Our cave research group studies lava tubes whose only way in is a vertical skylight. We need a rappelling cave exploration rover that goes down on a tether from an anchor vehicle we already own, explores, and comes back up.

1. Two rovers a year, for our own campaigns. We service and rework them ourselves with hand tools.
2. It descends shafts of 25 m at 50 mm/s or more and hauls itself up again. It holds its place if power fails.
3. At the rim the tether may jerk with 1,000 N, up to 30° above the rover's long axis.
4. On the cave floor it lets go of the tether, drives free, and later takes it up again without help.
5. It climbs 25° and keeps all wheels down with one on a 150 mm stone. It reaches 1.3 m/s. Ground clearance is 150 mm when free, and 40 mm while on the tether.
6. It runs two hours at 100 W from a 44.4 V battery.
7. Ready to descend it weighs at most 32 kg and measures at most 1,300 × 750 × 650 mm. A further 5 kg of instruments may be added.
8. It carries our ground radar: two antennas, each 122 mm square and 141 mm high, and a transceiver of 50 × 146 × 105 mm. When driving free, the antennas look at the floor from under 400 mm with no metal between.
9. The tether is 7.6 mm thick and brings 48 V, 10 A and data. Units that come off our vehicles in the field use our round coupling: 148 mm across, 112 mm high when closed, rated 3 kN, with power and data contacts.
10. An emergency stop, by hand and by radio, halts all motion.
11. Grit and dripping water are normal.

The maker is a research workshop that machines, cuts, folds, welds and prints. Outside firms cast, mould, forge, extrude, coat and make circuit boards.

## Design

**What the shaft and the floor ask for**

I estimate 37.3 kg ready to descend, so 366 N, and about 415 N with the extra instruments. The 1,000 N jerk is nearly three times the bare weight and sizes everything between the tether and the chassis. The cave floor sets the wheels, and the tether gear must not come along there.

**The winch rides down, then stays behind**

A winch on the anchor vehicle would drag a loaded tether over the rock rim. With friction of 0.5 over a 90° edge, 366 N becomes 366 × e^0.785 = 802 N, and the jacket wears. With the winch on the rover, the tether lies still on the rock.

Built into the chassis, though, the winch would go everywhere. I therefore put spool, winch and guide into a flat module under the belly, held by the coupling. Module and platform take about 14.5 kg with them when they are left on the floor. The belly then clears 203 mm instead of 51 mm.

**Stacking the module under the deck**

Deck underside at 298 mm, less 112 mm of coupling, puts the docking platform at 186 mm. The module lies below it, with its top at 161 mm and its skid at 51 mm. This settles the 512 mm wheels: at 400 mm everything drops by 56 mm and the skid would be below the floor. A horizontal drum doesn't fit this height either, so the spool lies flat.

**Wheels and their drives**

Tyres of this size are heavy and can be cut by lava. Each wheel is a 2 mm aluminium 5052 star with twelve folded treads. Twelve 3 mm blades are welded on edge to its arms, and their tips form the cleats. Laser and brake need no tooling but a welding jig, which suits ten wheels a year, spares included.

With only two wheels gripping on 25°, each needs 415 × sin 25° × 0.256 / 2 = 22.4 Nm on average. A 0.5 Nm frameless motor with an 80:1 strain wave gear gives 0.5 × 80 × 0.7 = 28 Nm peak and 22 Nm rated, just short of that average. At 62 rpm the rover does 1.66 m/s.

The drive reaches from the axle tube into the wheel. Its crossed roller bearing lies 5 mm from the middle of the cleats' ground edge, so an upright load hardly tips it; side loads still do. The axles are 70 × 2 mm tubes, whose bore takes the 62 mm driver boards. The whole weight on one wheel bends the tube with 366 × 236 mm = 86 Nm, or 12 MPa.

**Four wheels on broken ground**

A rigid frame lifts a wheel on the first stone, and sprung arms at each wheel would take the module's room. Instead the rear axle rolls freely about the long axis. A 150 mm stone under one wheel asks for asin(150 / 518) = 17°; the stops stand at 20°. There the rear wheel still passes the docked module by about 5 mm.

The joint is a hollow 7075-T6 shaft in two 6006 bearings. Its 15 mm bore takes both 5 mm cables to the rear drives. Polyurethane buffers meet the rocker ahead of the metal stops.

**Spool, winch and brake**

The core is 152 mm, twenty tether diameters. Eight layers of six turns hold 48 × π × 0.213 = 32 m. Three turns stay on, which leaves 30.6 m, of which about 0.8 m lies inside the module. The spool is 46 mm wide between flanges, so the tether swings only 1.5° on its way to the eye, and I leave out a level wind.

The tether leaves through an acetal bell mouth that can turn it by 90°. With friction of 0.2 that multiplies the pull by 1.37. Hauling 415 N on the outer layer then takes 415 × 1.37 × 0.133 = 76 Nm, and the winch is rated at 95 Nm. The jerk asks for 133 Nm against a peak of 1.25 × 160 × 0.7 = 140 Nm. The brake on the motor shaft holds 1.32 × 160 = 211 Nm, or 1,590 N on the outer layer. At 60° a second even the innermost layer pays out 84 mm/s.

A guide pulley turns the tether by 23 to 30°, depending on the layer, and presses on a load cell through a lever.

**Setting the module down**

Two ball screws lower the module by 65 mm, 14 mm more than the belly clears, for hollows. Each motor gives 2π × 0.2 × 0.9 / 0.002 = 565 N; the module without its platform weighs 130 N. Each screw's brake holds 2π × 0.32 / 0.002 = 1,005 N without current.

On the floor the lock opens and the screws draw the platform down. The rover drives off forwards with 21 mm over the coupling's petals, or 12 mm when each wheel stands on two cleats, and reverses back by its rear camera. The module is let down only below 12° of axle roll, because a wheel could meet the lowered module.

**The tether's pitching moment**

A jerk at 30° gives 500 N upward at the eye, 552 mm behind the coupling, and 866 N rearward, 175 mm below the deck. Together that is 276 + 152 = 428 Nm. It runs from keel and shell through two guide posts and 25 mm rods into the platform, the coupling and the deck. The ball screws only carry along their own axes. Platform, rods and deck are 7075-T6, and the deck has no window between coupling and rear bulkhead.

At the coupling's parting face 367 Nm remain. Over a lever of 133 mm the lips on one side take 2.8 kN, close to the 3 kN rating.

**Radar behind, sensors on top**

The antennas hang behind the rear axle in printed nylon housings, 308 to 336 mm above the floor. A laser-cut truss on the rear axle carries them, so they follow the ground that the rear wheels stand on. Computer, radio and front cameras are fixed to plates above the front deck.

**Making two a year**

Plates are laser-cut, and seats that must agree are milled in one clamping. Round parts are turned. The front covers, antenna housings and module ends are sintered PA12, which forms bosses and curves without moulds. The skid is routed HDPE with sunk screw heads. Motors, gears, bearings, brakes, slip ring, coupling and electronics are bought; boards are etched outside.

**Power, leads and stops**

Each wheel's driver sits by its motor in the axle tube, on one cable with supply, stop line and bus. The platform's leads have a loop for the lift's stroke, and a slip ring takes the tether's power and data off the spool. Docked, a 3 A charger fills the battery from the tether. While docked, either stop button, or the radio, cuts the motor supply of rover and module and shuts the brakes. Apart, each button stops only its own side.

**Assembly and service**

Front axle, rails and bulkhead come first, then rear axle with roll joint, deck with coupling, drives, covers, tower and radar. The module is built up on its tray and docked from below; the wheels go on last, with six screws each. A hatch opens to the fuses and plugs. The battery comes out through the belly, so the module must be off.

**Check against the brief**

1. Two a year, hand tools: met; no piece needs a mould, though a damaged blade means cutting welds, so each rover needs a spare wheel to screw on.
2. Shaft: met, 29.8 m outside the eye and 84 mm/s at the slowest layer. The brake holds 1,590 N.
3. Jerk: missed until the coupling is relieved. It has only 8 % in hand, and the deck needs a proof pull. If the lips give way the rover falls, so a rest between module and roll bulkhead must relieve them; its lever has to be worked out. It must stand on the module, as under the bulkhead it would strike the petals when the rover drives off.
4. Letting go and redocking: to be tested; 12 mm over the petals is little on rough floors. The petals lead in by 3 mm at most, and the rear camera looks aft, away from the coupling; how the rover finds its place that closely has to be worked out first.
5. Slope: torque met with four wheels gripping, at 415 × sin (25° + 15°) × 0.256 / 4 = 17.1 Nm each even as they rise from two cleats onto one. With only two gripping on hard rock that becomes 34.1 Nm, above the 28 Nm peak; grip is to be tested. With the parts that are still missing and the instruments it comes to 43 kg, or 422 N; these become 17.4 and 34.7 Nm, and the average on two wheels 422 × sin 25° × 0.256 / 2 = 22.8 Nm, just above the rated 22 Nm. The wheel motors must therefore give at least 34.7 / (80 × 0.7) = 0.62 Nm peak and 22.8 / (80 × 0.7) = 0.41 Nm rated; their size, mass and current are still to be settled. Stone met when free, at 17° of 20°. Docked, with a front wheel on it, depth, roll and pitch leave the skid's rear corner 256 − 194 − 48 − 29 = −15 mm, so it grounds; the buyer must say whether such stones also come on the tether. Speed met at 1.66 m/s. Standing on two cleats, a wheel sits 8.7 mm lower than on one. Clearance is met when free, at 194 mm, and when docked: the skid lies 205 mm below the axles, so 256 × cos 15° − 205 = 42.3 mm remain, to be measured under load. With 500 mm wheels it would be only 36.5 mm. The 512 mm wheels leave 8 mm between front and rear, and 14 mm of the lift's stroke for hollows. The low belly may also catch on a square rim or on 80 mm stones; the winch's pull with the skid dragging over an edge needs a sum, then a trial.
6. Two hours: met. The 6 Ah battery gives 44.4 × 6 × 0.8 = 213 Wh with a fifth in reserve, so 2.1 hours; 4.5 Ah would last two hours only if run flat, and 1.6 hours with that reserve. Coupling, power board and rails hem the bay in, so the battery stands 64 mm high, and the leads pass between it and the deck.
7. Mass: missed, at an estimated 37.3 kg. With the rest, wheel brakes and stop radios that are still missing it nears 38 kg, not counting what stronger wheel motors add. Question to the buyer: is that bearable, or what can be left out? Size met: 1,161 × 644 × 581 mm. The 5 kg are allowed for in drive and winch.
8. Radar: met when free, at 336 mm or less against 400 mm. With the module docked its metal case lies under the antennas.
9. Tether and coupling: sizes met, with a 7.6 mm tether, slip rings for 10 A and data, and a coupling of 148 × 112 mm. Its 3 kN stay open under point 3.
10. Stop: met on a taut tether, where the winch brake holds the rover. Missed otherwise: the wheels have no brakes, so on a slope the rover can roll, and once it is free the radio stops only the rover, not the module. Each wheel motor needs a brake like the lift screws', good for 0.32 × 80 = 25.6 Nm at the wheel; room and current are to be worked out. Rover and module each need a stop radio that also sends, so that the transmitter and either button halt both. A lost link must halt them too, so its reach in the lava tube is to be tested; the radio's place and leads in the module are to be worked out.
11. Grit and water: to be tested. Drives have lip seals and spindles have wipers, but leads lie open on the deck, and the module's boards lie bare near the wet tether; they need a coating, and tray and skid need drain holes.

The load cell sees only 200 to 255 N of its 2 kN at the full jerk, and that share shifts with the layer, so its reading is coarse.

The rest at the roll bulkhead, the stronger wheel motors, the wheel brakes, the sending stop radios, the guidance for redocking, the boards' coating and the drain holes are not in the model that follows. They hold up its release, as do the buyer's answers on mass and on stones met while docked.

design.py (build123d, millimetres) builds the pieces and their assembly, and ends with product, the parts list, where each made piece names the folder of its shop programs. Its other words: bodies: what moves as one, the first standing still; joins: how the copies of a body hold; joints: a tree, each at 0 in the pose drawn; after: joints that move first; holds_by: the pair that keeps a setting, or hand, or load; stops: copies that meet at the end of a range; couples: gears, screws, belts and cables; rolls: how it runs on the floor; cables: drawn only; order: each copy with the way it comes from, and how far; show: about six seconds of the product at work; comes_out: pulls right out; along: threaded on before the wire is fixed; bends: pressed aside as the other moves; yearly: how many are made in a year; spec: the ratings, loads, sizes and flows of such a product; drives: what moves each axis; tools: tool points with their payload; unit: two parts of one bought reducer or screw. Part 1 of 5:

FILE: design.py
"""Rappelling scout rover: four polygon wheels, a rolling rear axle, a ground radar, and a tether module docked under the belly."""

import math

from build123d import *


# ---- Fits and threads
PLAY = 0.04  # comes off a pilot, a glued seat or a rod
GRIP, PIN_GRIP = 0.01, 0.02  # come off a bore that holds an outer ring, and one that holds a dowel or a bush
# Every screw and nut in a metal thread goes in with medium threadlocker
EDGE = 0.4  # lead-in on turned corners
EDGE_BREAK = 0.25  # chamfered on the open cut edges of sheet pieces too large for the tumbler
PITCH = {2.5: 0.45, 3: 0.5, 4: 0.7, 5: 0.8, 6: 1.0, 8: 1.25}
FINE_PITCH = 0.5  # the limit switches' M5
CLEAR = {2.5: 2.9, 3: 3.4, 4: 4.5, 5: 5.5, 6: 6.6, 8: 9}
COARSE = {3: 3.6, 4: 4.8}  # ISO 273 coarse, where the printed cover and its lid lie over the deck's threads
CLINCH, INSERT_D, INSERT_L = {3: 4.2, 4: 5.4}, 5, 8  # holes for press-in nuts and standoffs, and for heat-set inserts M4
CLAMP_GAP = 0.2  # stays open under a piece that clamps a bearing's ring
LEAD_HOLE = 6.5  # for motor leads
PLUG_L, FEED_DEPTH, COAX_D = 28, 10, 2.6

# ---- Running gear: X forward, Y left
WHEELBASE, WHEEL_R, AXLE_Z = 520, 256, 250
RISE = WHEEL_R - AXLE_Z  # heights are counted from 250 mm under the axles; the finished rover is raised by this, to stand on z = 0
WHEEL_POSE = (-3, 3, -3, -3)  # front right, front left, rear right, rear left
ROLL = 20  # each way
TUBE_D, TUBE_BORE, TUBE_END = 70, 66, 180
TUBE_SEAT = 66.5  # bored into each end for the drive's spigot
TUBE_PORT = 20  # cable way in the tube's middle

# ---- Wheel
SPOKES, DISC_T, BLADE_T = 12, 2, 3
TREAD_R, TREAD_W, RIM_R = 225.5, 34, 205  # across the flats
ARM_W, STAR_R, WINDOW_R = 16, 55, 5
TAB_FIRST, TAB_PITCH, TABS, TAB_L, TAB_PLAY = 62, 26, 6, 13, 0.2
BLADE_NOSE, BLADE_MID, BLADE_TIP = (5.7, 47), (130, 35), (246, 3)  # radius, height over the disc
BLADE_ROOT, CLEAT_R, CLEAT_W = 17, 230, 39
BLADE_OVALS = ((88, 23, 66, 20, -3), (155, 16.5, 47, 9, -8))  # radius, height, length, width, slant
WHEEL_PILOT, WHEEL_PCD = 26, 64

# ---- Wheel drive: z runs outward from the end of the axle tube
DRUM_D, DRUM_BORE, DRUM_Z, WEB_Z, WHEEL_Z = 84, 80, 46, 87, 93
SPIGOT_Z, WAIST_D, WAIST_Z = -14, 60, (5, 24)
NOSE_D, NOSE_Z = 78, (66, 79)
STATOR_D, STATOR_Z, MAGNET_Z = 50, (5, 27), (8, 24)  # frameless motor 50 x 14
SHAFT_SEAT, REAR_BEARING_Z, CLIP_Z, FRONT_BEARING_Z = 14, -12, -6.8, 33
SPLINE_D, SPLINE_Z, SPLINE_PCD, CUP_D, CUP_END, CUP_PCD = 60, 40, 54, 44, 67, 19  # strain wave set size 17
GENERATOR_Z, GENERATOR_BORE, SHAFT_FLAT = (41, 51), 8, 0.7
ROLLER_BORE, ROLLER_D, ROLLER_Z = 50, 66, (70, 78)  # crossed roller bearing RA5008
SEAL_BORE, SEAL_D, RING_PCD, RING_T, HUB_PCD = 55, 63, 72, 5, 40
SHIELD_D, SHIELD_Z, SHIELD_PCD, ENCODER_PCD = 64, -17, 57, 28
DRIVER_D, DRIVER_PCD, DRIVER_GAP, BOARD_T = 62, 44, 12, 1.6
DRIVER_NOTCH, DRIVER_PORTS = (8, -13), {"supply": (-20, 8.5), "motor": (0, 12), "encoder": (-12.5, -19), "aux": (12.5, -19)}

# ---- Frame
RAIL_Y, RAIL_T, RAIL_H, COLLAR_R = 103, 6, 84, 42
SLIT, LUG_W, LUG_R, CLAMP_R = 6, 22, 51, 45  # slit collars
FRAME_REAR, BULKHEAD_T, DECK_FRONT, FLOOR_FRONT = -188, 8, 303, 225
DECK_T, FLOOR_T = 4, 2
FRAME_SCREWS_X, GOLD_SCREWS_X, GOLD_SCREWS_Z = (-150, -45, 70, 180), (-160, -70), 284
RAIL_WINDOWS, RAIL_PITCH, RAIL_BLIND = 6, 60, 2  # the third from the rear stays shut, beside the bay's wall
FRAME_Y, FRAME_TOP, FRAME_BOTTOM = RAIL_Y + RAIL_T, AXLE_Z + RAIL_H / 2, AXLE_Z - RAIL_H / 2
DECK_Z = FRAME_TOP + DECK_T
BATTERY, BATTERY_X, STRAP_Y, STRAP_W = (92, 150, 64), 78, 40, 20
BAY, BAY_LID, BAY_SCREWS = (99, 157), (106, 190, 3), (70, 176)  # the battery comes out through the belly
POWER_BOARD, POWER_POSTS, POWER_X, STANDOFF_H = (76, 180), (33, (-85, 23, 85)), 183, 8
POWER_PORTS = {"battery": (-24, -70), "switch": (24, -70), "right lamp": (-16, -83), "dock": (22, -83), "stop": (-10, 85), "left lamp": (10, 83),
               "sensor": (-31, -55), "rear right": (-31, -40), "rear left": (-31, -24), "coupling": (-31, -6), "resistor": (-31, 58), "radio": (-31, 12),
               "monitor": (31, -54), "network": (31, -36), "radar": (31, -22), "front right": (31, -7.5), "front left": (31, 7.5), "computer": (31, 36), "bus": (31, 57)}
HATCH, HATCH_X, HATCH_CURB, HATCH_SCREWS, LID_T = (64, 172), 184, (68, 194, 2), (48, 184), 2  # the power board's plugs and fuses are reached through it
ENTRY, ENTRY_X, ENTRY_PITCH, ENTRY_LEADS = (14, 58), 196, 9, ("stop", "network", "bus", "computer", "radio", "radar")  # cable way in the lid
BAY_WALL_X, BAY_WALL_T, REAR_LEAD, DOCK_LEAD = 21.5, 6, (88, 262), (12, 280)  # foam wall ahead of the coupling, and y, z of the leads through it
CHARGER, CHARGER_X, CHARGE_SOCKET_AT = (72, 52, 24), 125, (185, 262)  # on the left rail, and x, z in the tub's left wall
SIDE_LEAD = (-128, 215)  # the roll encoder's lead leaves the frame here

# ---- Roll joint: z runs forward from the saddle's face
SADDLE_W, SADDLE_FACE = 46, 45
ROLL_D, ROLL_BORE, ROLL_FLANGE, ROLL_SCREWS = 30, 15, 64, (34, 41)
ROLL_RACE, ROLL_RACE_W, ROLL_BEARINGS_Z, ROLL_END, ROLL_SHOULDER, READ_HEAD_TOP = 55, 13, (11, 42), 68, 36, 66  # two bearings 6006
ROLL_HOUSING_D, ROLL_HOUSING_FLANGE, ROLL_HOUSING_PCD, ROLL_HOUSING_T, ROLL_RING = 64, 82, 73, 6, (27, 63)
STOP_Y, STOP_BLOCK, BUFFER_D, BUFFER_H, BUFFER_PROUD, ROCKER_T = 75, (34, 36, 18), 20, 10, 2, 5

# ---- Covers
WALL, COVER_TOP, COVER_SKIRT, COVER_EDGE = 2, 300, 277, 8
COVER_PLAN = ((-18, 118), (8, 152), (108, 160), (136, 184), (310, 184))  # the left half
COVER_CORNER, TUB_INSET, TUB_BOTTOM, TUB_TOP, AXLE_NOTCH = 14, 2.5, 202, 288, 35.5
GOLD_T, GOLD_X, GOLD_TOP, GOLD_SKIRT, GOLD_STEP = 1, (-191, 0), 324, 226, -45
LAMP_Y, LAMP_Z = 140, 235
GUARD_X, GUARD_Y, GUARD_Z, GUARD_D, GUARD_BLOCK = 324, 60, 274, 14, 24

# ---- Deck load
TOWER_X, TOWER_PLATE, TOWER_POSTS, SHELF_Z, TOWER_TOP, PLATE_T = 80, 144, 124, 335, 435, 2
COMPUTER, COMPUTER_X, FINS = (84, 140, 72), 70, 10
PLUG_POINTS = [(-50, 9), (-50, 25), (-50, 41), (-50, 58), (-18, 28), (-18, 58), (14, 28), (14, 58), (46, 28), (46, 58)]  # y, z on the computer's front
RADIO, SWITCH = (80, 134, 23), (84, 120, 28)
DOME_AT, STUB_AT, WHIP_AT = (117, 0), (42, 3), (16, 46)
VISOR_Z, VISOR_POSTS = 410, ((297, -85), (293, 30))
VISOR_PLAN = ((290, -98), (328, -100), (362, -22), (362, 18), (346, 74), (331, 112), (315, 112), (315, 56), (288, 56), (279, 28), (279, -38))
DEPTH_CAMERA_AT, COLOUR_CAMERA_AT = (326, 8), (327, 80)
SCANNER_AT, INERTIAL_AT, DISPLAY_AT, MAIN_SWITCH_AT = (272, -42), (236, -18), (156, -137), (282, -160)

# ---- Radar and its truss: u forward and v left on the top of the tilted plate
RADAR_AT, RADAR_TILT, RADAR_PLATE_U, RADAR_PLATE_W, RADAR_PLATE_T = (-300, 0, 454), 9, (-178, 2), 360, 1.5
TRUSS_T, BAR_W, LEG_T, LEG_Y = 5, 7, 6, 130
TRUSS_U, TRUSS_APEX, TRUSS_KNOT = (14, 74), (-148, 14), -50
HORN_U, HORN_V, HORN_H, HORN_TOP, HORN_MOUTH, HORN_WALL = -89, 90, 152, 130, 177, 1.5
HORN_SCREWS = (153, 90)
COAX_PORTS = ((-66, -145), (-52, -62), (-68, 54), (-36, 118))
SPARE_HOLES = ((-139, -166), (-126, -50))
STOP_BOX, STOP_BOX_AT = (108, 58, 26), (24, -19)
KNOB_AT = (4, -30)
RADAR_UNIT, RADAR_UNIT_X, HOOD_H, HOOD_T = (50, 146, 105), 37, 76, 1.2  # x from the rear axle
SHELF_T, REAR_CAMERA_AT = 3, (-54, 48)

# ---- Docking coupling: z runs up from the platform
DOCK_X, DOCK_D, DOCK_PCD, ACTIVE_H, PASSIVE_H = -55, 148, 136, 70, 42
DOCK_NECK, DOCK_LIP, LIP_H, LUGS, LOCK_TURN = 112, 124, 7, 4, 45
PETAL_R, PETAL_W, PETAL_H, PETAL_TAPER = (38, 52), 24, 12, 3  # lead the halves together and take the yaw
PLATFORM_D, PLATFORM_T = DOCK_D, 6
DOCK_Z = FRAME_TOP - ACTIVE_H - PASSIVE_H

# ---- Tether module: z runs up from the top of its tray
MODULE_Z, MODULE_TOP, TRAY_T, SKID_T, SHELL_T = 50, 155, 2, 3, 1.2
MODULE_PLAN = ((-600, 65), (-555, 175), (240, 175), (295, 90))  # the left half
MODULE_H, BELLY, TRAY_Y = MODULE_TOP - MODULE_Z, -TRAY_T - SKID_T, MODULE_PLAN[1][1] - SHELL_T
SHELL_BEVEL, SHELL_HEM, END_HEM, TRAY_H, SHELL_SCREWS_Z = 23, 28, 50, 44, 35
SHELL_SCREWS_X = (-450, -320, -190, -60, 70, 195)
TAIL_X, TAIL_SLOPE, NOSE_X, NOSE_SLOPE = -480, 9, 220, 30  # the belly is flat between these, and rises beyond them
END_WALL, END_H, END_LAP, END_RIBS, TAIL_WALL_T, TAIL_CHIN = 2.5, 64, 13, (0, 40, 80, 120), 8, (30, 40)
TAIL_RIM = (16, 6)  # width and depth, along the top of the tail's walls
TETHER_D, TETHER_LAYERS = 7.6, 8  # of six turns each, 32 m; three turns always stay on
EYE_D, EYE_BASE, EYE_BODY, EYE_FLARE, EYE_INLET, EYE_RIM, EYE_THROAT_Z, EYE_SCREWS = 98, 52, 20, 38, 27, 4, 7, (34, 15)
KEEL_T, KEEL_SEAT, KEEL_NECK, KEEL_WINDOW = 6, 1, 55, (54, 64)

# ---- Lift: z runs up from the keel
LIFT, LIFT_X, LIFT_Y, GUIDE_X = 65, -92, 58, 45  # 14 mm more than the belly clears
ROD_D, ROD_BORE, ROD_PLAY, ROD_FLANGE, ROD_FLANGE_T, ROD_PILOT, ROD_PCD, ROD_WASHER = 25, 16, 0.08, 48, 7, 20, 37, (31, 4)
BUSH_D, BUSH_L, POST_D, POST_BORE, POST_NECK, POST_PILOT, POST_FOOT, POST_PCD = 28, 45, 38, 32, 36, 35, 58, 48
YOKE, SWITCH_L, SWITCH_GAP, DOCK_LEADS, DOCK_LEAD_HOLE = (142, 62, 4), 30, 0.7, (-79, 10), 14
POST_H, SPINDLE_TOP = DOCK_Z - PLATFORM_T - ROD_FLANGE_T - MODULE_Z - KEEL_T, DOCK_Z - PLATFORM_T - MODULE_Z - KEEL_T + KEEL_SEAT
ROD_END, YOKE_Z = POST_H - BUSH_L - LIFT, MODULE_H - SHELL_T - YOKE[2] - KEEL_T
LIFT_D, LIFT_H, LIFT_PCD, LIFT_CAP_PCD, LIFT_CAP_T, LIFT_WAIST_D, LIFT_WAIST_Z = 55, 62, 46, 48.5, 3, 44, (14, 52)
LIFT_STATOR_D, LIFT_STATOR_Z, LIFT_MAGNET_Z, LIFT_LEAD_Z = 38, (30, 51), (33, 48), 28  # frameless motor 38 x 12
LIFT_BRAKE_D, LIFT_BRAKE_Z, LIFT_BRAKE_PCD, LIFT_BRAKE_LEAD_Z, LIFT_SHAFT_END = 37, (2, 16), 29, 7, 12
LIFT_BEARINGS_Z, NUT_Z, NUT_FLANGE, NUT_PCD, SPINDLE_D, SPINDLE_PITCH = (19, 55), 66, 30, 23, 8, 2
NUT_D, NUT_SEAT_Z, NUT_FLANGE_Z = 16, NUT_Z - 1, (87, 92)  # the ball nut's ground body, 16 g6, is centred in an H7 bore of its shaft
NUT_WAIST_D, NUT_WAIST_Z = 19.5, (63, 81)  # the shaft round that bore

# ---- Winch and tether guide: z runs up from the top of the tray
WINCH_X, SPOOL_D, SPOOL_CORE, SPOOL_Z, LOWER_FLANGE_T, UPPER_FLANGE_T = 126, 300, 152, (41, 90), 3, 5
SPOOL_LIP, SPOOL_HUB, SPOOL_SPIGOT, SPOOL_TOP, LIP_PCD, SPOOL_PCD, SPOOL_WINDOWS = 196, 170, 116, 95, 161, 143, (24, 28, 246)  # windows: count, size, circle
COIL_D, TETHER_Z = SPOOL_CORE + 2 * TETHER_LAYERS * TETHER_D, (SPOOL_Z[0] + LOWER_FLANGE_T + SPOOL_Z[1]) / 2  # 1.5 degrees of fleet angle as far as the eye
CLAMP_AT, CLAMP_ANGLE, CLAMP_SIZE, ENTRY_SLOT = 81, 15, (30, 24, 11), (45, 38, 10)  # the tether's end; slot: angle, length, width
LOWER_RACE, UPPER_RACE, RACE_W = (130, 146, 33), (120, 136, 68), 8  # bore, outside, z
SPIRAL_RING, RETAINER_T = (127.5, 134, 1.3), 2  # groove, outside, width
BARREL_BORE, BARREL_PILOT, BARREL_FOOT, BARREL_PCD, BARREL_WALL_Z, BARREL_D, BARREL_WAIST_Z = 116, 120, 152, 142, 60, 124, (15, 29)
BARREL_PORTS, PORT_D, PORT_Z = (200, 212, 224), 5.5, 22  # angles, bore and height of the three cable ways
WINCH_GEAR_D, WINCH_GEAR_PCD, WINCH_CUP_D, WINCH_BOSS, WINCH_BOSS_PCD = 110, 100, 82, 52, 41  # strain wave set size 32
WINCH_STATOR_D, WINCH_STATOR_Z, WINCH_MAGNET_Z = 69, (32, 59), (36, 55)  # frameless motor 70 x 18
CAN_D, CAN_Z, CAN_FLANGE, CAN_PCD = 75, (25, 61.5), 92, 83
BRAKE_D, BRAKE_BORE, BRAKE_DISC, BRAKE_Z, BRAKE_PCD, WINCH_GENERATOR_Z, WINCH_SHAFT_END = 71, 17, 50, 11, 63, (69, 79), 12
SPOOL_GUARD_R, SPOOL_GUARD_T, SPOOL_GUARD_ARC, SPOOL_GUARD_FEET = 152, 2, (195, 472), (236, 290, 70, 106)  # open toward pulley and lift
SLIP_RING_D, SLIP_RING_STEM, SLIP_RING_Z, BRIDGE, BRIDGE_T, BRIDGE_SCREWS_X = 48, 28, (107, 123), (27, 130, 26), 1, (33, 108, 124)
WINCH_HOOD_D, WINCH_HOOD_H, WINCH_HOOD_T, DUCT_ANGLE, DUCT, DUCT_LEADS = 202, 22, 1.6, 220, (180, 38), (168, 8)
PULLEY_AT, PULLEY_TURN, PULLEY_D, PULLEY_W, PULLEY_CORE, PULLEY_TREAD = (-320, 80), 12, 90, 28, 76, 22  # the tether wanders on the flat tread
FORK_W, FORK_H, FORK_GAP, FORK_ARM, PIVOT_D, PIVOT_FOOT, PIVOT_PCD, KEEPER_Y = 16, 40, 30, 62, 10, 40, 29, 52  # the cell sees half the pulley's load
CELL_D, CELL_L, CELL_POST_T, SENSOR_PLATE_T = 30, 22, 12, 5
MODULE_DRIVERS, MODULE_POWER_AT, ACCESS_POINT_AT = ((-215, -32), (-215, 40), (-55, -135)), (-262, -115), (-420, -85)
RESISTOR, RESISTOR_AT, PUCK_AT, MODULE_STOP_AT = (50, 29, 16), (-128, -138), (-430, 10), (-520, 110)


# ---- Patterns and places
def ring(pcd, count, start=0):
    return [(pcd / 2 * math.cos(a), pcd / 2 * math.sin(a)) for a in (math.radians(start + 360 * k / count) for k in range(count))]


def corners(length, width, x=0, y=0):
    return [(x + i * length / 2, y + j * width / 2) for i in (-1, 1) for j in (-1, 1)]


def both(points):
    """Each point and its twin on the other side."""
    return [(x, side * y) for x, y in points for side in (-1, 1)]


def closed(half):
    """A symmetric outline from its left half, anticlockwise."""
    return [(x, -y) for x, y in half] + list(half[::-1])


def moved(points, by):
    return [(x + by[0], y + by[1]) for x, y in points]


def placed(frame, points):
    return [((frame * Pos(x, y)).position.X, (frame * Pos(x, y)).position.Y) for x, y in points]


def up(points, z):
    return [Pos(x, y, z) for x, y in points]


def down(points, z):
    return [Pos(x, y, z) * Rot(180, 0, 0) for x, y in points]


def flipped(places):
    return [place * Rot(180, 0, 0) for place in places]


def facing(point, way, x_dir=None):
    return Location(Plane(origin=point, x_dir=x_dir, z_dir=way))


def radial(d, z, angles):
    return [Rot(0, 0, a) * Pos(d / 2, 0, z) * Rot(0, 90, 0) for a in angles]


def within(frames, places):
    return [frame * place for frame in frames for place in places]


def raised(places, by):
    return [place * Pos(0, 0, by) for place in places]


# ---- Features that many pieces share
def outline(points, plane=Plane.XY):
    return Face(Wire.make_polygon([plane.from_local_coords(p) for p in points]))


def inset(points, by):
    """An anticlockwise outline with each side moved inward."""
    result = []
    for a, b, c in zip(points[-1:] + points[:-1], points, points[1:] + points[:1]):
        m, n = ((Vector(*q) - Vector(*p)).normalized().rotate(Axis.Z, 90) for p, q in ((a, b), (b, c)))
        corner = Vector(*b) + (m + n) * (by / (1 + m.dot(n)))
        result.append((corner.X, corner.Y))
    return result


def rounded(points, radius, plane=Plane.XY):
    face = outline(points, plane)
    return face.fillet_2d(radius, face.vertices())


def stepped(outside, end, inside=(), edge=EDGE):
    """Half section of a round piece. Each step is (z where it begins, diameter); outer corners are broken."""
    def side(steps):
        return [Vector(d / 2, z) for (start, d), stop in zip(steps, [s[0] for s in steps[1:]] + [end]) for z in (start, stop)]

    path = side(outside) + side(inside or [(outside[0][0], 0)])[::-1]
    points = []
    for a, b, c in zip(path[-1:] + path[:-1], path, path[1:] + path[:1]):
        cut = min(edge, (b - a).length / 3, (c - b).length / 3)
        if cut > 0.1 and b.X > 0 and (b - a).cross(c - b).Z > 0:
            points += [b + (a - b).normalized() * cut, b + (c - b).normalized() * cut]
        else:
            points.append(b)
    return outline(points, Plane.XZ)


def bore(places, profile):
    tool = Solid.revolve(outline(profile, Plane.XZ), 360, Axis.Z)
    add([tool.moved(place) for place in places], mode=Mode.SUBTRACT)


def drill(places, d, depth):
    bore(places, [(0, 0), (d / 2, 0), (d / 2, -depth), (0, -depth)])


def thread(places, d, depth):
    """Tapped right through."""
    bore(places, [(0, 0), (d / 2, 0), (d / 2, -depth), (0, -depth)])


def fine_thread(places, d, depth):
    """Tapped right through with FINE_PITCH."""
    bore(places, [(0, 0), (d / 2, 0), (d / 2, -depth), (0, -depth)])


def ream(places, d, depth):
    """A hole that something fits."""
    bore(places, [(0, 0), (d / 2, 0), (d / 2, -depth), (0, -depth)])


def tap(places, d, depth):
    """A blind thread, with the tap drill's run-out and point."""
    core, floor = (d - PITCH[d]) / 2, -depth - 3 * PITCH[d]
    bore(places, [(0, 0), (d / 2, 0), (d / 2, -depth), (core, -depth), (core, floor), (0, floor - 0.6 * core)])


def countersink(places, d, depth):
    """For ISO 10642."""
    head, hole = 1.12 * d, CLEAR[d] / 2
    bore(places, [(0, 0), (head, 0), (hole, hole - head), (hole, -depth), (0, -depth)])


def block(size, at=(0, 0, 0), radius=0, mode=Mode.ADD):
    """A box that stands on at, with rounded upright edges."""
    points = [corners(size[0], size[1], at[0], at[1])[k] for k in (0, 2, 3, 1)]
    plane = Plane.XY.offset(at[2])
    extrude(rounded(points, radius, plane) if radius else outline(points, plane), size[2], dir=(0, 0, 1), mode=mode)


def flat(d, z, mode=Mode.SUBTRACT):
    """The flat on a shaft of diameter d, from z[0] to z[1]; added, it is the flat in the hub."""
    block((SHAFT_FLAT + 1, d, z[1] - z[0]), (d / 2 - SHAFT_FLAT / 2 + 0.5, 0, z[0]), mode=mode)


def fold(edge, length, t, angle):
    """A bend of inner radius t. edge: origin in the middle of the sheet's lower edge, x along it, y outward. Gives the flange's plane."""
    pivot = edge.origin + edge.z_dir * (2 * t if angle > 0 else -t)
    axis = Axis(pivot, edge.x_dir if angle > 0 else -edge.x_dir)
    section = outline([(-length / 2, 0, 0), (length / 2, 0, 0), (length / 2, 0, t), (-length / 2, 0, t)], edge)
    revolve(section, axis, abs(angle))
    turn = Axis((0, 0, 0), axis.direction)
    return Plane(pivot + (edge.origin - pivot).rotate(turn, abs(angle)), edge.x_dir, edge.z_dir.rotate(turn, abs(angle)))


def leaf(plane, length, height, t, flare=(0, 0)):
    """A flat flange on a fold's plane, wider by flare at its two far corners. Gives its far edge."""
    points = [(-length / 2, 0), (length / 2, 0), (length / 2 + flare[1], height), (-length / 2 - flare[0], height)]
    extrude(outline(points, plane), t, dir=plane.z_dir)
    return Plane(plane.from_local_coords(((flare[1] - flare[0]) / 2, height)), plane.x_dir, plane.z_dir)


def sides(points, plane=Plane.XY):
    """The edges of an anticlockwise outline, as fold wants them, with their lengths."""
    ends = [plane.from_local_coords(p) for p in points]
    return [(Plane((a + b) / 2, a - b, plane.z_dir), (a - b).length) for a, b in zip(ends, ends[1:] + ends[:1])]


def collar(turn):
    """Sketch of a slit collar round an axle tube: what is added, and what is cut away."""
    with BuildSketch(mode=Mode.PRIVATE) as metal:
        Circle(COLLAR_R)
        with PolarLocations(LUG_R / 2, 1, turn):
            RectangleRounded(LUG_R, LUG_W, 2)
    with BuildSketch(mode=Mode.PRIVATE) as air:
        Circle(TUBE_D / 2 + PLAY)
        with PolarLocations(LUG_R / 2 + 1, 1, turn):
            Rectangle(LUG_R, SLIT)
    return metal.sketch, air.sketch


def clamp_screws(turn, heights, side=1):
    """Where the screws of that collar bear."""
    return [Rot(0, 0, turn) * facing((CLAMP_R, side * LUG_W / 2, z), (0, side, 0)) for z in heights]


def clamp_holes(places, d):
    drill(places, CLEAR[d], LUG_W / 2)
    thread(raised(places, -(LUG_W + SLIT) / 2), d, LUG_W)


# ---- Frames of the assemblies
FRONT_X, REAR_X = WHEELBASE / 2, -WHEELBASE / 2
WHEELS = [(x, side) for x in (FRONT_X, REAR_X) for side in (-1, 1)]
DRIVES = [facing((x, side * TUBE_END, AXLE_Z), (0, side, 0), (1, 0, 0)) for x, side in WHEELS]
HUBS = [drive * Rot(0, 0, -side * pose) for drive, (x, side), pose in zip(DRIVES, WHEELS, WHEEL_POSE)]
REAR_AXLE = Pos(REAR_X, 0, AXLE_Z)
ROLL_AXIS = facing((REAR_X + SADDLE_FACE, 0, AXLE_Z), (1, 0, 0), (0, 1, 0))
BULKHEAD_Z = FRAME_REAR - REAR_X - SADDLE_FACE
STOP_BLOCKS = up(both([(FRAME_REAR, STOP_Y)]), FRAME_BOTTOM)
UPRIGHT = Rot(90, 0, 0)  # stands a plate in the XZ plane, its z toward -Y
RAILS = [Pos(FRONT_X, y, AXLE_Z) * UPRIGHT for y in (-RAIL_Y, FRAME_Y)]
LEGS = [Pos(REAR_X, y + LEG_T / 2, AXLE_Z) * UPRIGHT for y in (-LEG_Y, LEG_Y)]
SADDLE = Pos(REAR_X, SADDLE_W / 2, AXLE_Z) * UPRIGHT
SHELF = REAR_AXLE * Pos(0, 0, COLLAR_R)
RADAR = Pos(*RADAR_AT) * Rot(0, RADAR_TILT, 0)
HORNS = [RADAR * Pos(HORN_U, side * HORN_V, -RADAR_PLATE_T) for side in (-1, 1)]
DOCK = Pos(DOCK_X, 0, DOCK_Z)
MODULE = Pos(0, 0, MODULE_Z)
WINCH = MODULE * Pos(WINCH_X, 0)
DUCT_WAY = Rot(0, 0, DUCT_ANGLE)  # of the slip ring's bridge and leads
LIFT_POINTS, GUIDE_POINTS = both([(LIFT_X, LIFT_Y)]), moved(ring(2 * GUIDE_X, 2), (LIFT_X, 0))
LIFTS, GUIDES = up(LIFT_POINTS, MODULE_Z + KEEL_T - KEEL_SEAT), up(GUIDE_POINTS, MODULE_Z + KEEL_T)
YOKE_AT = MODULE * Pos(0, 0, KEEL_T + YOKE_Z)
SCALE = Pos(*PULLEY_AT) * Rot(0, 0, PULLEY_TURN)  # pulley, fork and load cell; the pivot lies toward +X, the cell toward -Y
MODULE_BOARD = Pos(*MODULE_POWER_AT) * Rot(0, 0, 90)
CHARGER_AT = facing((CHARGER_X, FRAME_Y, AXLE_Z), (0, 1, 0), (1, 0, 0))
CHARGE_SOCKET = facing((CHARGE_SOCKET_AT[0], COVER_PLAN[-1][1] - TUB_INSET, CHARGE_SOCKET_AT[1]), (0, 1, 0))
TUB_LEAD = facing((COVER_PLAN[0][0] + 12, -124, 216), (-1, 0, 0))
PLUG_SOCKETS = [facing((COMPUTER[0] / 2, y, z), (1, 0, 0)) for y, z in PLUG_POINTS]
STOP_BUTTON = Pos(18 - STOP_BOX[0] / 2, 4, STOP_BOX[2])
STOP_ANTENNA = facing((-STOP_BOX[0] / 2, -5, STOP_BOX[2] / 2), (-1, 0, 0))
LAMPS = [facing((COVER_PLAN[-1][0] - TUB_INSET, side * LAMP_Y, LAMP_Z), (1, 0, 0)) for side in (-1, 1)]
PORTS = radial(BARREL_D, PORT_Z, BARREL_PORTS)
CAN_PORT = radial(CAN_D, WINCH_STATOR_Z[0] - 1.5, BARREL_PORTS[2:])  # the motor's leads pass over the brake
EYE = facing((MODULE_PLAN[0][0], 0, TETHER_Z), (-1, 0, 0), (0, 1, 0))
DOWN_LIMIT, UP_LIMIT_AT = radial(POST_D, POST_H - BUSH_L - 3, [180]), (LIFT_X - 10, 0)  # one sees a rod's washer, the other the platform

# ---- Hole patterns that two pieces share
WHEEL_HOLES, HUB_HOLES, CUP_HOLES = ring(WHEEL_PCD, 6, 15), ring(HUB_PCD, 4, 45), ring(CUP_PCD, 6)
SPLINE_HOLES, RING_HOLES, SHIELD_HOLES = ring(SPLINE_PCD, 12), ring(RING_PCD, 6, 30), ring(SHIELD_PCD, 3)
DRIVER_HOLES, ENCODER_HOLES, MOTOR_LEAD = ring(DRIVER_PCD, 3, 90), ring(ENCODER_PCD, 2), (0, -19)
TUBE_SCREWS = radial(TUBE_D, SPIGOT_Z / 2, (25, 155, 205, 335))  # a key reaches them under the cover's skirt
FRAME_HOLES = both([(x, RAIL_Y + RAIL_T / 2) for x in FRAME_SCREWS_X])
SADDLE_SCREWS = clamp_screws(180, [10, SADDLE_W - 10], -1)
KEY_HOLES = both([(FRONT_X, RAIL_Y + RAIL_T / 2)])
BULKHEAD_EDGE_HOLES = both([(FRAME_REAR + BULKHEAD_T / 2, 50)])
BULKHEAD_HOLES = [(side * (RAIL_Y + RAIL_T / 2), z) for side in (-1, 1) for z in (-25, 0, 25)]
GOLD_SCREWS = [facing((x, side * FRAME_Y, GOLD_SCREWS_Z), (0, side, 0)) for side in (-1, 1) for x in GOLD_SCREWS_X]
ROLL_HOLES, ROLL_HOUSING_HOLES, READ_HEAD_HOLES = corners(*ROLL_SCREWS), ring(ROLL_HOUSING_PCD, 6), [(x, -ROLL_HOUSING_PCD / 2) for x in (-6, 6)]
STOP_BLOCK_HOLES = [(side * STOP_Y + y, 6 - RAIL_H / 2) for side in (-1, 1) for y in (-11, 11)]
BUFFER_X = 5 + ROCKER_T / 2 - BULKHEAD_Z  # from the bulkhead, under the rocker
TOWER_HOLES, COVER_HOLES = corners(TOWER_POSTS, TOWER_POSTS, TOWER_X), both([(240, 85)])
TUB_HOLES, BAY_HOLES = FRAME_HOLES[4:], corners(*BAY_SCREWS, BATTERY_X)
HATCH_HOLES, CHARGER_HOLES = corners(*HATCH_SCREWS, HATCH_X), [(side * RAIL_PITCH / 2, 0) for side in (-1, 1)]
ENTRY_HOLES = {name: (ENTRY_X, (k - (len(ENTRY_LEADS) - 1) / 2) * ENTRY_PITCH) for k, name in enumerate(ENTRY_LEADS)}
DOCK_HOLES, PASSIVE_HOLES = ring(104, 6, 30), ring(DOCK_PCD, 6, 30)
COMPUTER_HOLES, DOME_HOLES, PAIR = corners(60, 90), [(3, -22), (3, 22), (24, 0)], both([(0, 10)])
RADIO_HOLES = both([(0, 50)])
TRUSS_LEG_HOLES = both([(u, LEG_Y) for u in TRUSS_U])
TRUSS_SIDE = (LEG_Y - TRUSS_APEX[1]) / (TRUSS_U[0] - TRUSS_APEX[0])  # slope of the long struts
TRUSS_PLATE_HOLES = both([TRUSS_APEX, (-3, LEG_Y - (TRUSS_U[0] + 3) * TRUSS_SIDE)]) + [(TRUSS_KNOT, 0)]
STOP_BOX_HOLES = [(u, STOP_BOX_AT[1]) for u in TRUSS_U]
SHELF_HOLES, RADAR_UNIT_HOLES, HOOD_HOLES = corners(14, 28, -1), corners(30, 110), both([(-14, 60)])
SOCKETS = [(12, y) for y in (-6, 10, 26, 42, 58)]
BARREL_HOLES, CAN_HOLES, BRAKE_HOLES = ring(BARREL_PCD, 6, 0), ring(CAN_PCD, 6), ring(BRAKE_PCD, 3)
WINCH_GEAR_HOLES, WINCH_BOSS_HOLES = ring(WINCH_GEAR_PCD, 12), ring(WINCH_BOSS_PCD, 8)
LIP_HOLES, RETAINER_HOLES, SPOOL_HOLES = ring(LIP_PCD, 6), ring(LIP_PCD, 6, 30), ring(SPOOL_PCD, 12)
CLIP_HOLES = corners(CLAMP_SIZE[0] - 9, CLAMP_SIZE[1] / 2, CLAMP_AT)
BRIDGE_HOLES = [(x, 0) for x in BRIDGE_SCREWS_X]
WINCH_HOOD_HOLES = [(DUCT[0] + 5, 0), *ring(WINCH_HOOD_D + 10, 3)[1:]]
LIFT_HOLES, LIFT_CAP_HOLES, NUT_HOLES, POST_HOLES = ring(LIFT_PCD, 3), ring(LIFT_CAP_PCD, 4, 45), ring(NUT_PCD, 4), ring(POST_PCD, 4, 45)
LIFT_BRAKE_HOLES, ROD_HOLES, YOKE_HOLES = ring(LIFT_BRAKE_PCD, 2, 90), ring(ROD_PCD, 4, 45), both([(LIFT_X + x, YOKE[1] / 2 - 7) for x in (-62, 0, 62)])
CELL_FACE = -FORK_W / 2 - CELL_L  # of the post
CELL_POST_HOLES, PIVOT_HOLES = [(-FORK_ARM, CELL_FACE + y) for y in (2, -18, -38)], ring(PIVOT_PCD, 3)
SENSOR_FEET, SENSOR_HOLES = CELL_POST_HOLES + moved(PIVOT_HOLES, (FORK_ARM, 0)) + [(0, KEEPER_Y)], [(34, 32), (34, -28), (-34, 20), (-44, -62)]
EYE_HOLES = corners(*EYE_SCREWS)
side_screws = lambda *places: [facing((x, side * MODULE_PLAN[1][1], SHELL_SCREWS_Z), (0, side, 0)) for side in (-1, 1) for x in places]
TRAY_SIDE_SCREWS, TAIL_SCREWS = side_screws(*SHELL_SCREWS_X), side_screws(TAIL_X - 50)
NOSE_SCREWS = side_screws(NOSE_X + 10) + [facing((MODULE_PLAN[-1][0], y, END_HEM + 7), (1, 0, 0)) for y in (-60, 60)]
SHELL_SCREWS = TAIL_SCREWS + TRAY_SIDE_SCREWS + NOSE_SCREWS
NOSE_HOLES, TAIL_HOLES = (both([(x, 45), (x, 140)]) for x in (NOSE_X - END_LAP / 2, TAIL_X + END_LAP / 2))
MODULE_DRIVER_HOLES = [p for at in MODULE_DRIVERS for p in moved(DRIVER_HOLES, at)]
POWER_HOLES = [(side * POWER_POSTS[0], y) for side in (-1, 1) for y in POWER_POSTS[1]]
ROVER_POWER_HOLES, MODULE_POWER_HOLES = moved(POWER_HOLES, (POWER_X, 0)), placed(MODULE_BOARD, POWER_HOLES)
HORN_HOLES = [p for side in (-1, 1) for p in corners(*HORN_SCREWS, HORN_U, side * HORN_V)]
DISPLAY_HOLES, INERTIAL_HOLES, DEPTH_CAMERA_HOLES = both([(0, 24)]), both([(0, 18)]), both([(0, 20)])
DECK_UNIT_HOLES = (moved(RADIO_HOLES, (COMPUTER_X, 0)) + moved(PAIR, SCANNER_AT) + moved(INERTIAL_HOLES, INERTIAL_AT)
                   + moved(DISPLAY_HOLES, DISPLAY_AT) + moved(PAIR, MAIN_SWITCH_AT))
GUARD_SCREWS = [facing((COVER_PLAN[-1][0] - TUB_INSET, side * GUARD_Y + y, GUARD_Z - 13), (1, 0, 0)) for side in (-1, 1) for y in (-6, 6)]
KEEL_FEET = ([p for at in LIFT_POINTS for p in moved(LIFT_HOLES, at)] + [p for at in GUIDE_POINTS for p in moved(POST_HOLES, at)] + moved(BARREL_HOLES, (WINCH_X, 0)))
KEEL_HOLES = corners(76, 90, LIFT_X) + moved(both([(-70, 46), (30, 73), (73, 30)]), (WINCH_X, 0))  # all clear of the feet that stand on it
SPOOL_GUARD_HOLES = [ring(2 * SPOOL_GUARD_R + 10, 1, angle)[0] for angle in SPOOL_GUARD_FEET]
TRAY_M4_HOLES = KEEL_HOLES + placed(SCALE, SENSOR_HOLES) + moved(SPOOL_GUARD_HOLES, (WINCH_X, 0)) + NOSE_HOLES + TAIL_HOLES
RESISTOR_HOLES = [(-20, -10), (20, 10)]
TRAY_M3_HOLES = moved(RADIO_HOLES, ACCESS_POINT_AT) + moved(RESISTOR_HOLES, RESISTOR_AT)
SKID_HOLES = both([(x, TRAY_Y - 13) for x in (-456, -370, -230, -90, 50, 196)] + [(196, 70)]) + [(-456, 70), (-456, -8), (-310, -40), (-180, 4)]
LIFT_PORTS = radial(LIFT_WAIST_D, LIFT_LEAD_Z, [180]) + radial(LIFT_D, LIFT_BRAKE_LEAD_Z, [180])
SHELL_GROMMETS = LIFT_POINTS + both([DOCK_LEADS]) + placed(WINCH * DUCT_WAY, both([DUCT_LEADS]))
CAMERA_HOLES = moved(DEPTH_CAMERA_HOLES, DEPTH_CAMERA_AT) + moved(PAIR, COLOUR_CAMERA_AT)


# ======== Wheels
def make_wheel_disc():
    half = math.radians(180 / SPOKES)
    flat_r = TREAD_R - 2 * DISC_T
    with BuildPart() as disc:
        with BuildSketch():
            RegularPolygon(flat_r, SPOKES, major_radius=False)
            Circle(WHEEL_PILOT / 2 + 0.1, mode=Mode.SUBTRACT)
            with PolarLocations(TAB_FIRST + (TABS - 1) * TAB_PITCH / 2, SPOKES):
                with GridLocations(TAB_PITCH, 0, TABS, 1):
                    Rectangle(TAB_L + TAB_PLAY, BLADE_T + TAB_PLAY, mode=Mode.SUBTRACT)
        extrude(amount=DISC_T)
        width = lambda r: r * math.tan(half) - ARM_W / 2 / math.cos(half)
        window = rounded(closed([(STAR_R, width(STAR_R)), (RIM_R, width(RIM_R))]), WINDOW_R)
        extrude([window.rotate(Axis.Z, 360 / SPOKES * (k + 0.5)) for k in range(SPOKES)], DISC_T, dir=(0, 0, 1), mode=Mode.SUBTRACT)
        drill(up(WHEEL_HOLES, DISC_T), CLEAR[4], DISC_T)
        with BuildPart(mode=Mode.PRIVATE) as tread:  # folded inboard
            edge, length = sides(ring(2 * flat_r / math.cos(half), SPOKES))[0]
            length -= BLADE_T + TAB_PLAY
            leaf(fold(edge, length, DISC_T, -90), length, TREAD_W - 2 * DISC_T, DISC_T)
        with PolarLocations(0, SPOKES):
            add(tread.part)
    return disc.part


def make_spoke_blade():
    with BuildPart() as blade:
        with BuildSketch():
            with BuildLine():
                ThreePointArc(BLADE_NOSE, BLADE_MID, BLADE_TIP)
                Polyline(BLADE_TIP, (WHEEL_R, 0), (WHEEL_R, 7 - CLEAT_W), (WHEEL_R - 7, -CLEAT_W), (CLEAT_R, -CLEAT_W), (CLEAT_R, 0),
                         (BLADE_ROOT, 0), (BLADE_ROOT, 18), (BLADE_NOSE[0], 34), BLADE_NOSE)
            make_face()
            with Locations(*[(TAB_FIRST + k * TAB_PITCH, -DISC_T / 2) for k in range(TABS)]):
                Rectangle(TAB_L, DISC_T)
            for r, h, length, width, slant in BLADE_OVALS:
                with Locations((r, h)):
                    Ellipse(length / 2, width / 2, rotation=slant, mode=Mode.SUBTRACT)
        extrude(amount=BLADE_T)
    return blade.part


# ======== Wheel drives
def make_drive_housing():
    with BuildPart() as housing:
        revolve(stepped([(SPIGOT_Z, TUBE_SEAT - PLAY), (0, TUBE_D), (WAIST_Z[0], WAIST_D), (WAIST_Z[1], TUBE_D), (NOSE_Z[0], NOSE_D)], NOSE_Z[1] - CLAMP_GAP,
                        [(SPIGOT_Z, STATOR_D), (STATOR_Z[1], STATOR_D - 4), (FRONT_BEARING_Z, 19 - GRIP), (FRONT_BEARING_Z + 5, 16.5),
                         (SPLINE_Z, SPLINE_D), (SPLINE_Z + 4, SPLINE_D + 1), (ROLLER_Z[0], ROLLER_D)]), Axis.Z)
        tap(up(SPLINE_HOLES, SPLINE_Z), 3, 6.5)
        tap(up(RING_HOLES, NOSE_Z[1] - CLAMP_GAP), 3, 6.5)
        tap(down(SHIELD_HOLES, SPIGOT_Z), 3, 6.5)
        thread(TUBE_SCREWS, 4, 12)
    return housing.part


def make_bearing_shield():
    with BuildPart() as shield:
        revolve(stepped([(SHIELD_Z, SHIELD_D), (SPIGOT_Z, STATOR_D - PLAY), (SPIGOT_Z + 3, 23)], CLIP_Z + 2.5,
                        [(SHIELD_Z, 14.5), (REAR_BEARING_Z - 0.6, 19)]), Axis.Z)
        revolve(stepped([(CLIP_Z, 20)], CLIP_Z + 1.1, edge=0), Axis.Z, mode=Mode.SUBTRACT)  # for the retaining ring 19 x 1
        drill(down(SHIELD_HOLES, SHIELD_Z), CLEAR[3], 3)
        thread(down(DRIVER_HOLES, SHIELD_Z), 3, 6)
        thread(down(ENCODER_HOLES, SHIELD_Z), 2.5, 6)
        drill(down([MOTOR_LEAD], SHIELD_Z), LEAD_HOLE, 6)
    return shield.part


def make_rotor_shaft():
    with BuildPart() as shaft:
        revolve(stepped([(SHIELD_Z + 2, 10), (REAR_BEARING_Z + 5, 12.5), (MAGNET_Z[0], SHAFT_SEAT - PLAY), (MAGNET_Z[1], 17), (MAGNET_Z[1] + 2, 12.5),
                         (FRONT_BEARING_Z, 10), (GENERATOR_Z[0], GENERATOR_BORE - PLAY)], GENERATOR_Z[1], edge=0.3), Axis.Z)
        drill(down([(0, 0)], SHIELD_Z + 2), 6.1, 3)  # encoder magnet
        tap(up([(0, 0)], GENERATOR_Z[1]), 3, 8.5)
        flat(GENERATOR_BORE, GENERATOR_Z)
    return shaft.part


def make_output_flange():
    with BuildPart() as flange:
        revolve(stepped([(CUP_END - 3, 10 - PLAY), (CUP_END, SEAL_BORE), (ROLLER_Z[0], ROLLER_BORE), (ROLLER_Z[1], ROLLER_BORE - PLAY)], WEB_Z + 1.5 - CLAMP_GAP,
                        [(CUP_END - 3, 0), (CUP_END + 8, 30)]), Axis.Z)
        thread(down(CUP_HOLES, CUP_END), 5, 8)
        tap(up(HUB_HOLES, WEB_Z + 1.5 - CLAMP_GAP), 4, 9.5)
    return flange.part


def make_seal_sleeve():
    with BuildPart() as sleeve:
        revolve(stepped([(ROLLER_Z[1], SEAL_BORE)], WEB_Z, [(ROLLER_Z[1], ROLLER_BORE)]), Axis.Z)
    return sleeve.part


def make_seal_ring():
    with BuildPart() as clamp:
        revolve(stepped([(ROLLER_Z[1], ROLLER_D - PLAY), (NOSE_Z[1], NOSE_D)], NOSE_Z[1] + RING_T, [(ROLLER_Z[1], SPLINE_D + 1), (NOSE_Z[1] + 1, SEAL_D)], 0.3), Axis.Z)
        drill(up(RING_HOLES, NOSE_Z[1] + RING_T), CLEAR[3], RING_T)
    return clamp.part


def make_hub_drum():
    with BuildPart() as drum:
        revolve(stepped([(DRUM_Z, DRUM_D), (WHEEL_Z, WHEEL_PILOT)], WHEEL_Z + 8, [(DRUM_Z, DRUM_BORE), (WEB_Z, ROLLER_BORE), (WEB_Z + 1.5, 20), (WHEEL_Z + 6, 0)]), Axis.Z)
        countersink(up(HUB_HOLES, WHEEL_Z), 4, WHEEL_Z - WEB_Z)
        thread(up(WHEEL_HOLES, WHEEL_Z), 4, WHEEL_Z - WEB_Z)
    return drum.part


def make_driver_board():
    with BuildPart() as board:
        Cylinder(DRIVER_D / 2, BOARD_T, align=(Align.CENTER, Align.CENTER, Align.MIN))
        drill(up(DRIVER_HOLES, BOARD_T), 3.2, BOARD_T)
        width, end = DRIVER_NOTCH  # the motor's and the encoder's leads pass here
        block((width, DRIVER_D / 2, BOARD_T), (0, end - DRIVER_D / 4, 0), 2, Mode.SUBTRACT)
    return board.part


def make_power_board():
    with BuildPart() as board:
        block((*POWER_BOARD, BOARD_T))
        drill(up(POWER_HOLES, BOARD_T), 3.2, BOARD_T)
    return board.part


# ======== Axles, frame and roll joint
def axle_tube(keyed):
    """Along z; its cable port looks along -x, its top along +y."""
    with BuildPart() as tube:
        seat_end = TUBE_END + SPIGOT_Z - 1
        revolve(stepped([(-TUBE_END, TUBE_D)], TUBE_END, [(-TUBE_END, TUBE_SEAT), (-seat_end, TUBE_BORE), (seat_end, TUBE_SEAT)], 0), Axis.Z)
        drill(within([Pos(0, 0, TUBE_END), Rot(180, 0, 0) * Pos(0, 0, TUBE_END)], TUBE_SCREWS), CLEAR[4], 4)
        drill(radial(TUBE_D, 0, [180]), TUBE_PORT, 6)
        if keyed:
            drill([place for x, y in KEY_HOLES for place in radial(TUBE_D, y, [90])], 3.1, 4)
    return tube.part


def make_front_axle_tube():
    return axle_tube(True)


def make_rear_axle_tube():
    return axle_tube(False)


def make_frame_rail():
    """Its origin is the front axle."""
    rear = FRAME_REAR + BULKHEAD_T - FRONT_X
    metal, air = collar(-45)
    with BuildPart() as rail:
        with BuildSketch():
            add(metal)
            Polygon((rear, -RAIL_H / 2), (0, -RAIL_H / 2), (0, 0), (10, 0), (10, RAIL_H / 2), (rear, RAIL_H / 2), align=None)
            add(air, mode=Mode.SUBTRACT)
            with Locations(*[(-75 - RAIL_PITCH * (RAIL_WINDOWS - 1 - k), 0) for k in range(RAIL_WINDOWS) if k != RAIL_BLIND]):
                RectangleRounded(RAIL_PITCH - 10, RAIL_H - 28, 10, mode=Mode.SUBTRACT)
        extrude(amount=RAIL_T)
        tap([facing((x - FRONT_X, side * RAIL_H / 2, RAIL_T / 2), (0, side, 0)) for x in FRAME_SCREWS_X for side in (-1, 1)], 3, 7.5)
        tap([facing((rear, y, RAIL_T / 2), (-1, 0, 0)) for x, y in BULKHEAD_HOLES[:3]], 3, 9.5)
        thread([facing((0, RAIL_H / 2, RAIL_T / 2), (0, 1, 0))], 3, 9)  # key screw
        thread(up([(x - FRONT_X, GOLD_SCREWS_Z - AXLE_Z) for x in GOLD_SCREWS_X] + moved(CHARGER_HOLES, (CHARGER_X - FRONT_X, 0)), RAIL_T), 3, RAIL_T)
        drill(up([(SIDE_LEAD[0] - FRONT_X, SIDE_LEAD[1] - AXLE_Z)], RAIL_T), LEAD_HOLE, RAIL_T)
        clamp_holes(clamp_screws(-45, [RAIL_T / 2]), 3)
    return rail.part


def make_roll_bulkhead():
    with BuildPart() as bulkhead:
        block((2 * FRAME_Y, RAIL_H, BULKHEAD_T))
        for side in (-1, 1):
            block((46, RAIL_H - 26, BULKHEAD_T), (side * 74, 0, 2.5), 6, Mode.SUBTRACT)
        drill(up([(0, 0)], BULKHEAD_T), ROLL_HOUSING_D, BULKHEAD_T)
        drill(up(BULKHEAD_HOLES, BULKHEAD_T), CLEAR[3], BULKHEAD_T)
        drill(up(STOP_BLOCK_HOLES, BULKHEAD_T), CLEAR[4], BULKHEAD_T)
        thread(up(ROLL_HOUSING_HOLES, BULKHEAD_T), 4, BULKHEAD_T)
        tap([facing((y, side * RAIL_H / 2, BULKHEAD_T / 2), (0, side, 0)) for x, y in BULKHEAD_EDGE_HOLES for side in (-1, 1)], 3, 7.5)
    return bulkhead.part


def make_deck_plate():
    """Carries the coupling; it is solid from there to the bulkhead, and takes the tether's pitching moment."""
    with BuildPart() as deck:
        with BuildSketch():
            Polygon(*closed([(FRAME_REAR, FRAME_Y), (FRONT_X + 12, FRAME_Y), (DECK_FRONT, FRAME_Y - 18)]), align=None)
            with Locations((DOCK_X, 0)):
                Circle(38, mode=Mode.SUBTRACT)
            with Locations((TOWER_X, 0)):
                RectangleRounded(100, 160, 15, mode=Mode.SUBTRACT)
            with Locations((FRONT_X - 4, 8)):
                RectangleRounded(50, 128, 15, mode=Mode.SUBTRACT)
            with Locations((HATCH_X, 0)):
                RectangleRounded(*HATCH, 6, mode=Mode.SUBTRACT)
        extrude(amount=DECK_T)
        drill(up(FRAME_HOLES + KEY_HOLES + BULKHEAD_EDGE_HOLES, DECK_T), CLEAR[3], DECK_T)
        drill(up(moved(DOCK_HOLES, (DOCK_X, 0)), DECK_T), CLEAR[5], DECK_T)
        thread(up(TOWER_HOLES + list(VISOR_POSTS), DECK_T), 4, DECK_T)
        thread(up(COVER_HOLES + HATCH_HOLES, DECK_T), 3, DECK_T)
    return deck.part

def make_floor_plate():
    with BuildPart() as floor:
        with BuildSketch():
            Polygon(*closed([(FRAME_REAR, FRAME_Y), (FLOOR_FRONT, FRAME_Y)]), align=None)
            with Locations((DOCK_X, 0)):
                Circle(DOCK_D / 2 + 2, mode=Mode.SUBTRACT)
            with Locations((BATTERY_X, 0)):
                RectangleRounded(*BAY, 6, mode=Mode.SUBTRACT)
        extrude(amount=FLOOR_T)
        drill(up(FRAME_HOLES + BULKHEAD_EDGE_HOLES, FLOOR_T), CLEAR[3], FLOOR_T)
        ream(up(ROVER_POWER_HOLES + BAY_HOLES, FLOOR_T), CLINCH[3], FLOOR_T)  # press-in standoffs and nuts
    return floor.part


def make_bay_wall():
    """Shuts the frame behind battery and power board; x runs across the rover, y up from the axles."""
    with BuildPart() as wall:
        block((2 * RAIL_Y, RAIL_H, BAY_WALL_T))
        drill(up([(side * y, z - AXLE_Z) for y, z in (REAR_LEAD, DOCK_LEAD) for side in (-1, 1)], BAY_WALL_T), LEAD_HOLE, BAY_WALL_T)
    return wall.part


def make_battery_tray():
    """Closes the bay from below; the battery stands on z = 0."""
    length, width, height = BATTERY
    with BuildPart() as tray:
        block(BAY_LID, (0, 0, -BAY_LID[2]), 8)
        block((length + 5, width + 5, 16), radius=5)
        block((length + 1, width + 1, 16), (0, 0, 0), 3, Mode.SUBTRACT)
        for x, y in corners(length + 3, 2 * STRAP_Y):
            block((3, STRAP_W + 1, 16 + BAY_LID[2]), (x, y, -BAY_LID[2]), mode=Mode.SUBTRACT)
        drill(up(corners(*BAY_SCREWS), 0), CLEAR[3], BAY_LID[2])
    return tray.part


def make_roll_housing():
    flange = BULKHEAD_Z + BULKHEAD_T
    rear, front = ROLL_BEARINGS_Z
    with BuildPart() as housing:
        revolve(stepped([(rear, ROLL_HOUSING_D - PLAY), (flange, ROLL_HOUSING_FLANGE), (flange + ROLL_HOUSING_T, ROLL_HOUSING_D)], front + ROLL_RACE_W,
                        [(rear, ROLL_RACE - GRIP), (rear + ROLL_RACE_W, ROLL_RACE - 4), (front, ROLL_RACE - GRIP)]), Axis.Z)
        drill(up(ROLL_HOUSING_HOLES, flange + ROLL_HOUSING_T), CLEAR[4], ROLL_HOUSING_T)
        thread(up(READ_HEAD_HOLES, flange + ROLL_HOUSING_T), 3, ROLL_HOUSING_T)
    return housing.part


def make_roll_shaft():
    spigot = TUBE_BORE / 2 - SADDLE_FACE - 1
    with BuildPart() as shaft:  # the end ahead of the front bearing is threaded M30 x 1.5
        revolve(stepped([(spigot, TUBE_PORT - PLAY), (0, ROLL_FLANGE), (5, ROLL_SHOULDER), (ROLL_BEARINGS_Z[0], ROLL_D), (ROLL_END - 5.5, ROLL_RING[0] - PLAY)], ROLL_END,
                        [(spigot, ROLL_BORE)], 0.6), Axis.Z)
        drill(up(ROLL_HOLES, 5), CLEAR[5], 5)
    return shaft.part


def make_roll_spacer():
    """Lies between the inner rings, so that the locknut can be drawn tight."""
    rear, front = ROLL_BEARINGS_Z
    with BuildPart() as spacer:
        revolve(stepped([(rear + ROLL_RACE_W, ROLL_SHOULDER)], front, [(rear + ROLL_RACE_W, ROLL_D + 0.1)], 0.3), Axis.Z)
    return spacer.part


def make_stop_rocker():
    """At each end of the roll one arm has pressed its buffer in, and lies flat on the stop block."""
    top, reach = STOP_BLOCK[2] - RAIL_H / 2, STOP_BLOCK[1] / 2
    arm = [Vector(STOP_Y + along, top + over).rotate(Axis.Z, ROLL) for along, over in ((-reach, 0), (reach + 2, 0), (reach + 2, 10))]
    half = [(24, -ROLL_FLANGE / 2), *[(p.X, p.Y) for p in arm], (24, ROLL_FLANGE / 2)]
    with BuildPart() as rocker:
        extrude(rounded(half + [(-x, y) for x, y in half[::-1]], 3), ROCKER_T, dir=(0, 0, 1))
        drill(up([(0, 0)], ROCKER_T), ROLL_SHOULDER + 0.5, ROCKER_T)
        countersink(up(ROLL_HOLES, ROCKER_T), 5, ROCKER_T)
    return rocker.part


def make_stop_block():
    """Stands behind the bulkhead, which lies at x = 0; the buffer is sunk in its top."""
    length, width, height = STOP_BLOCK
    floor = height + BUFFER_PROUD - BUFFER_H
    with BuildPart() as seat:
        block(STOP_BLOCK, (-length / 2, 0, 0))
        with BuildSketch(Plane.XY.offset(floor)):
            with Locations((BUFFER_X, 0)):
                Circle(BUFFER_D / 2 + 2)
        extrude(amount=BUFFER_H, mode=Mode.SUBTRACT)
        thread(up([(BUFFER_X, 0)], floor), 6, floor)
        tap([facing((0, y - STOP_Y, z + RAIL_H / 2), (1, 0, 0)) for y, z in STOP_BLOCK_HOLES[2:]], 4, 9.5)
    return seat.part


def make_axle_saddle():
    """Clamps the middle of the rear axle tube; the roll shaft is screwed to its face at +x."""
    metal, air = collar(180)
    face = facing((SADDLE_FACE, 0, SADDLE_W / 2), (1, 0, 0), (0, 0, -1))
    with BuildPart() as saddle:
        with BuildSketch():
            Polygon((-LUG_R, -14), (-12, -COLLAR_R), (SADDLE_FACE - 16, -COLLAR_R), (SADDLE_FACE, 16 - COLLAR_R), (SADDLE_FACE, COLLAR_R),
                    (-12, COLLAR_R), (-LUG_R, 14), align=None)
            add(air, mode=Mode.SUBTRACT)
        extrude(amount=SADDLE_W)
        ream([face], TUBE_PORT, 14)
        tap(within([face], up(ROLL_HOLES, 0)), 5, 11.5)
        thread([facing((x, COLLAR_R, SADDLE_W / 2 + y), (0, 1, 0)) for x, y in SHELF_HOLES], 3, 9)
        drill(raised(SADDLE_SCREWS, 20), 8, 20)
        clamp_holes(SADDLE_SCREWS, 4)
    return saddle.part


# ======== Covers
def pod(grow, bottom, top, edge, open_end):
    """The front body's plan as a solid, with one rounded rim."""
    with BuildPart(mode=Mode.PRIVATE) as solid:
        extrude(rounded(inset(closed(COVER_PLAN), -grow), COVER_CORNER + grow, Plane.XY.offset(bottom)), top - bottom, dir=(0, 0, 1))
        fillet(solid.edges().group_by(Axis.Z)[0 if open_end > 0 else -1], edge)
    return solid.part
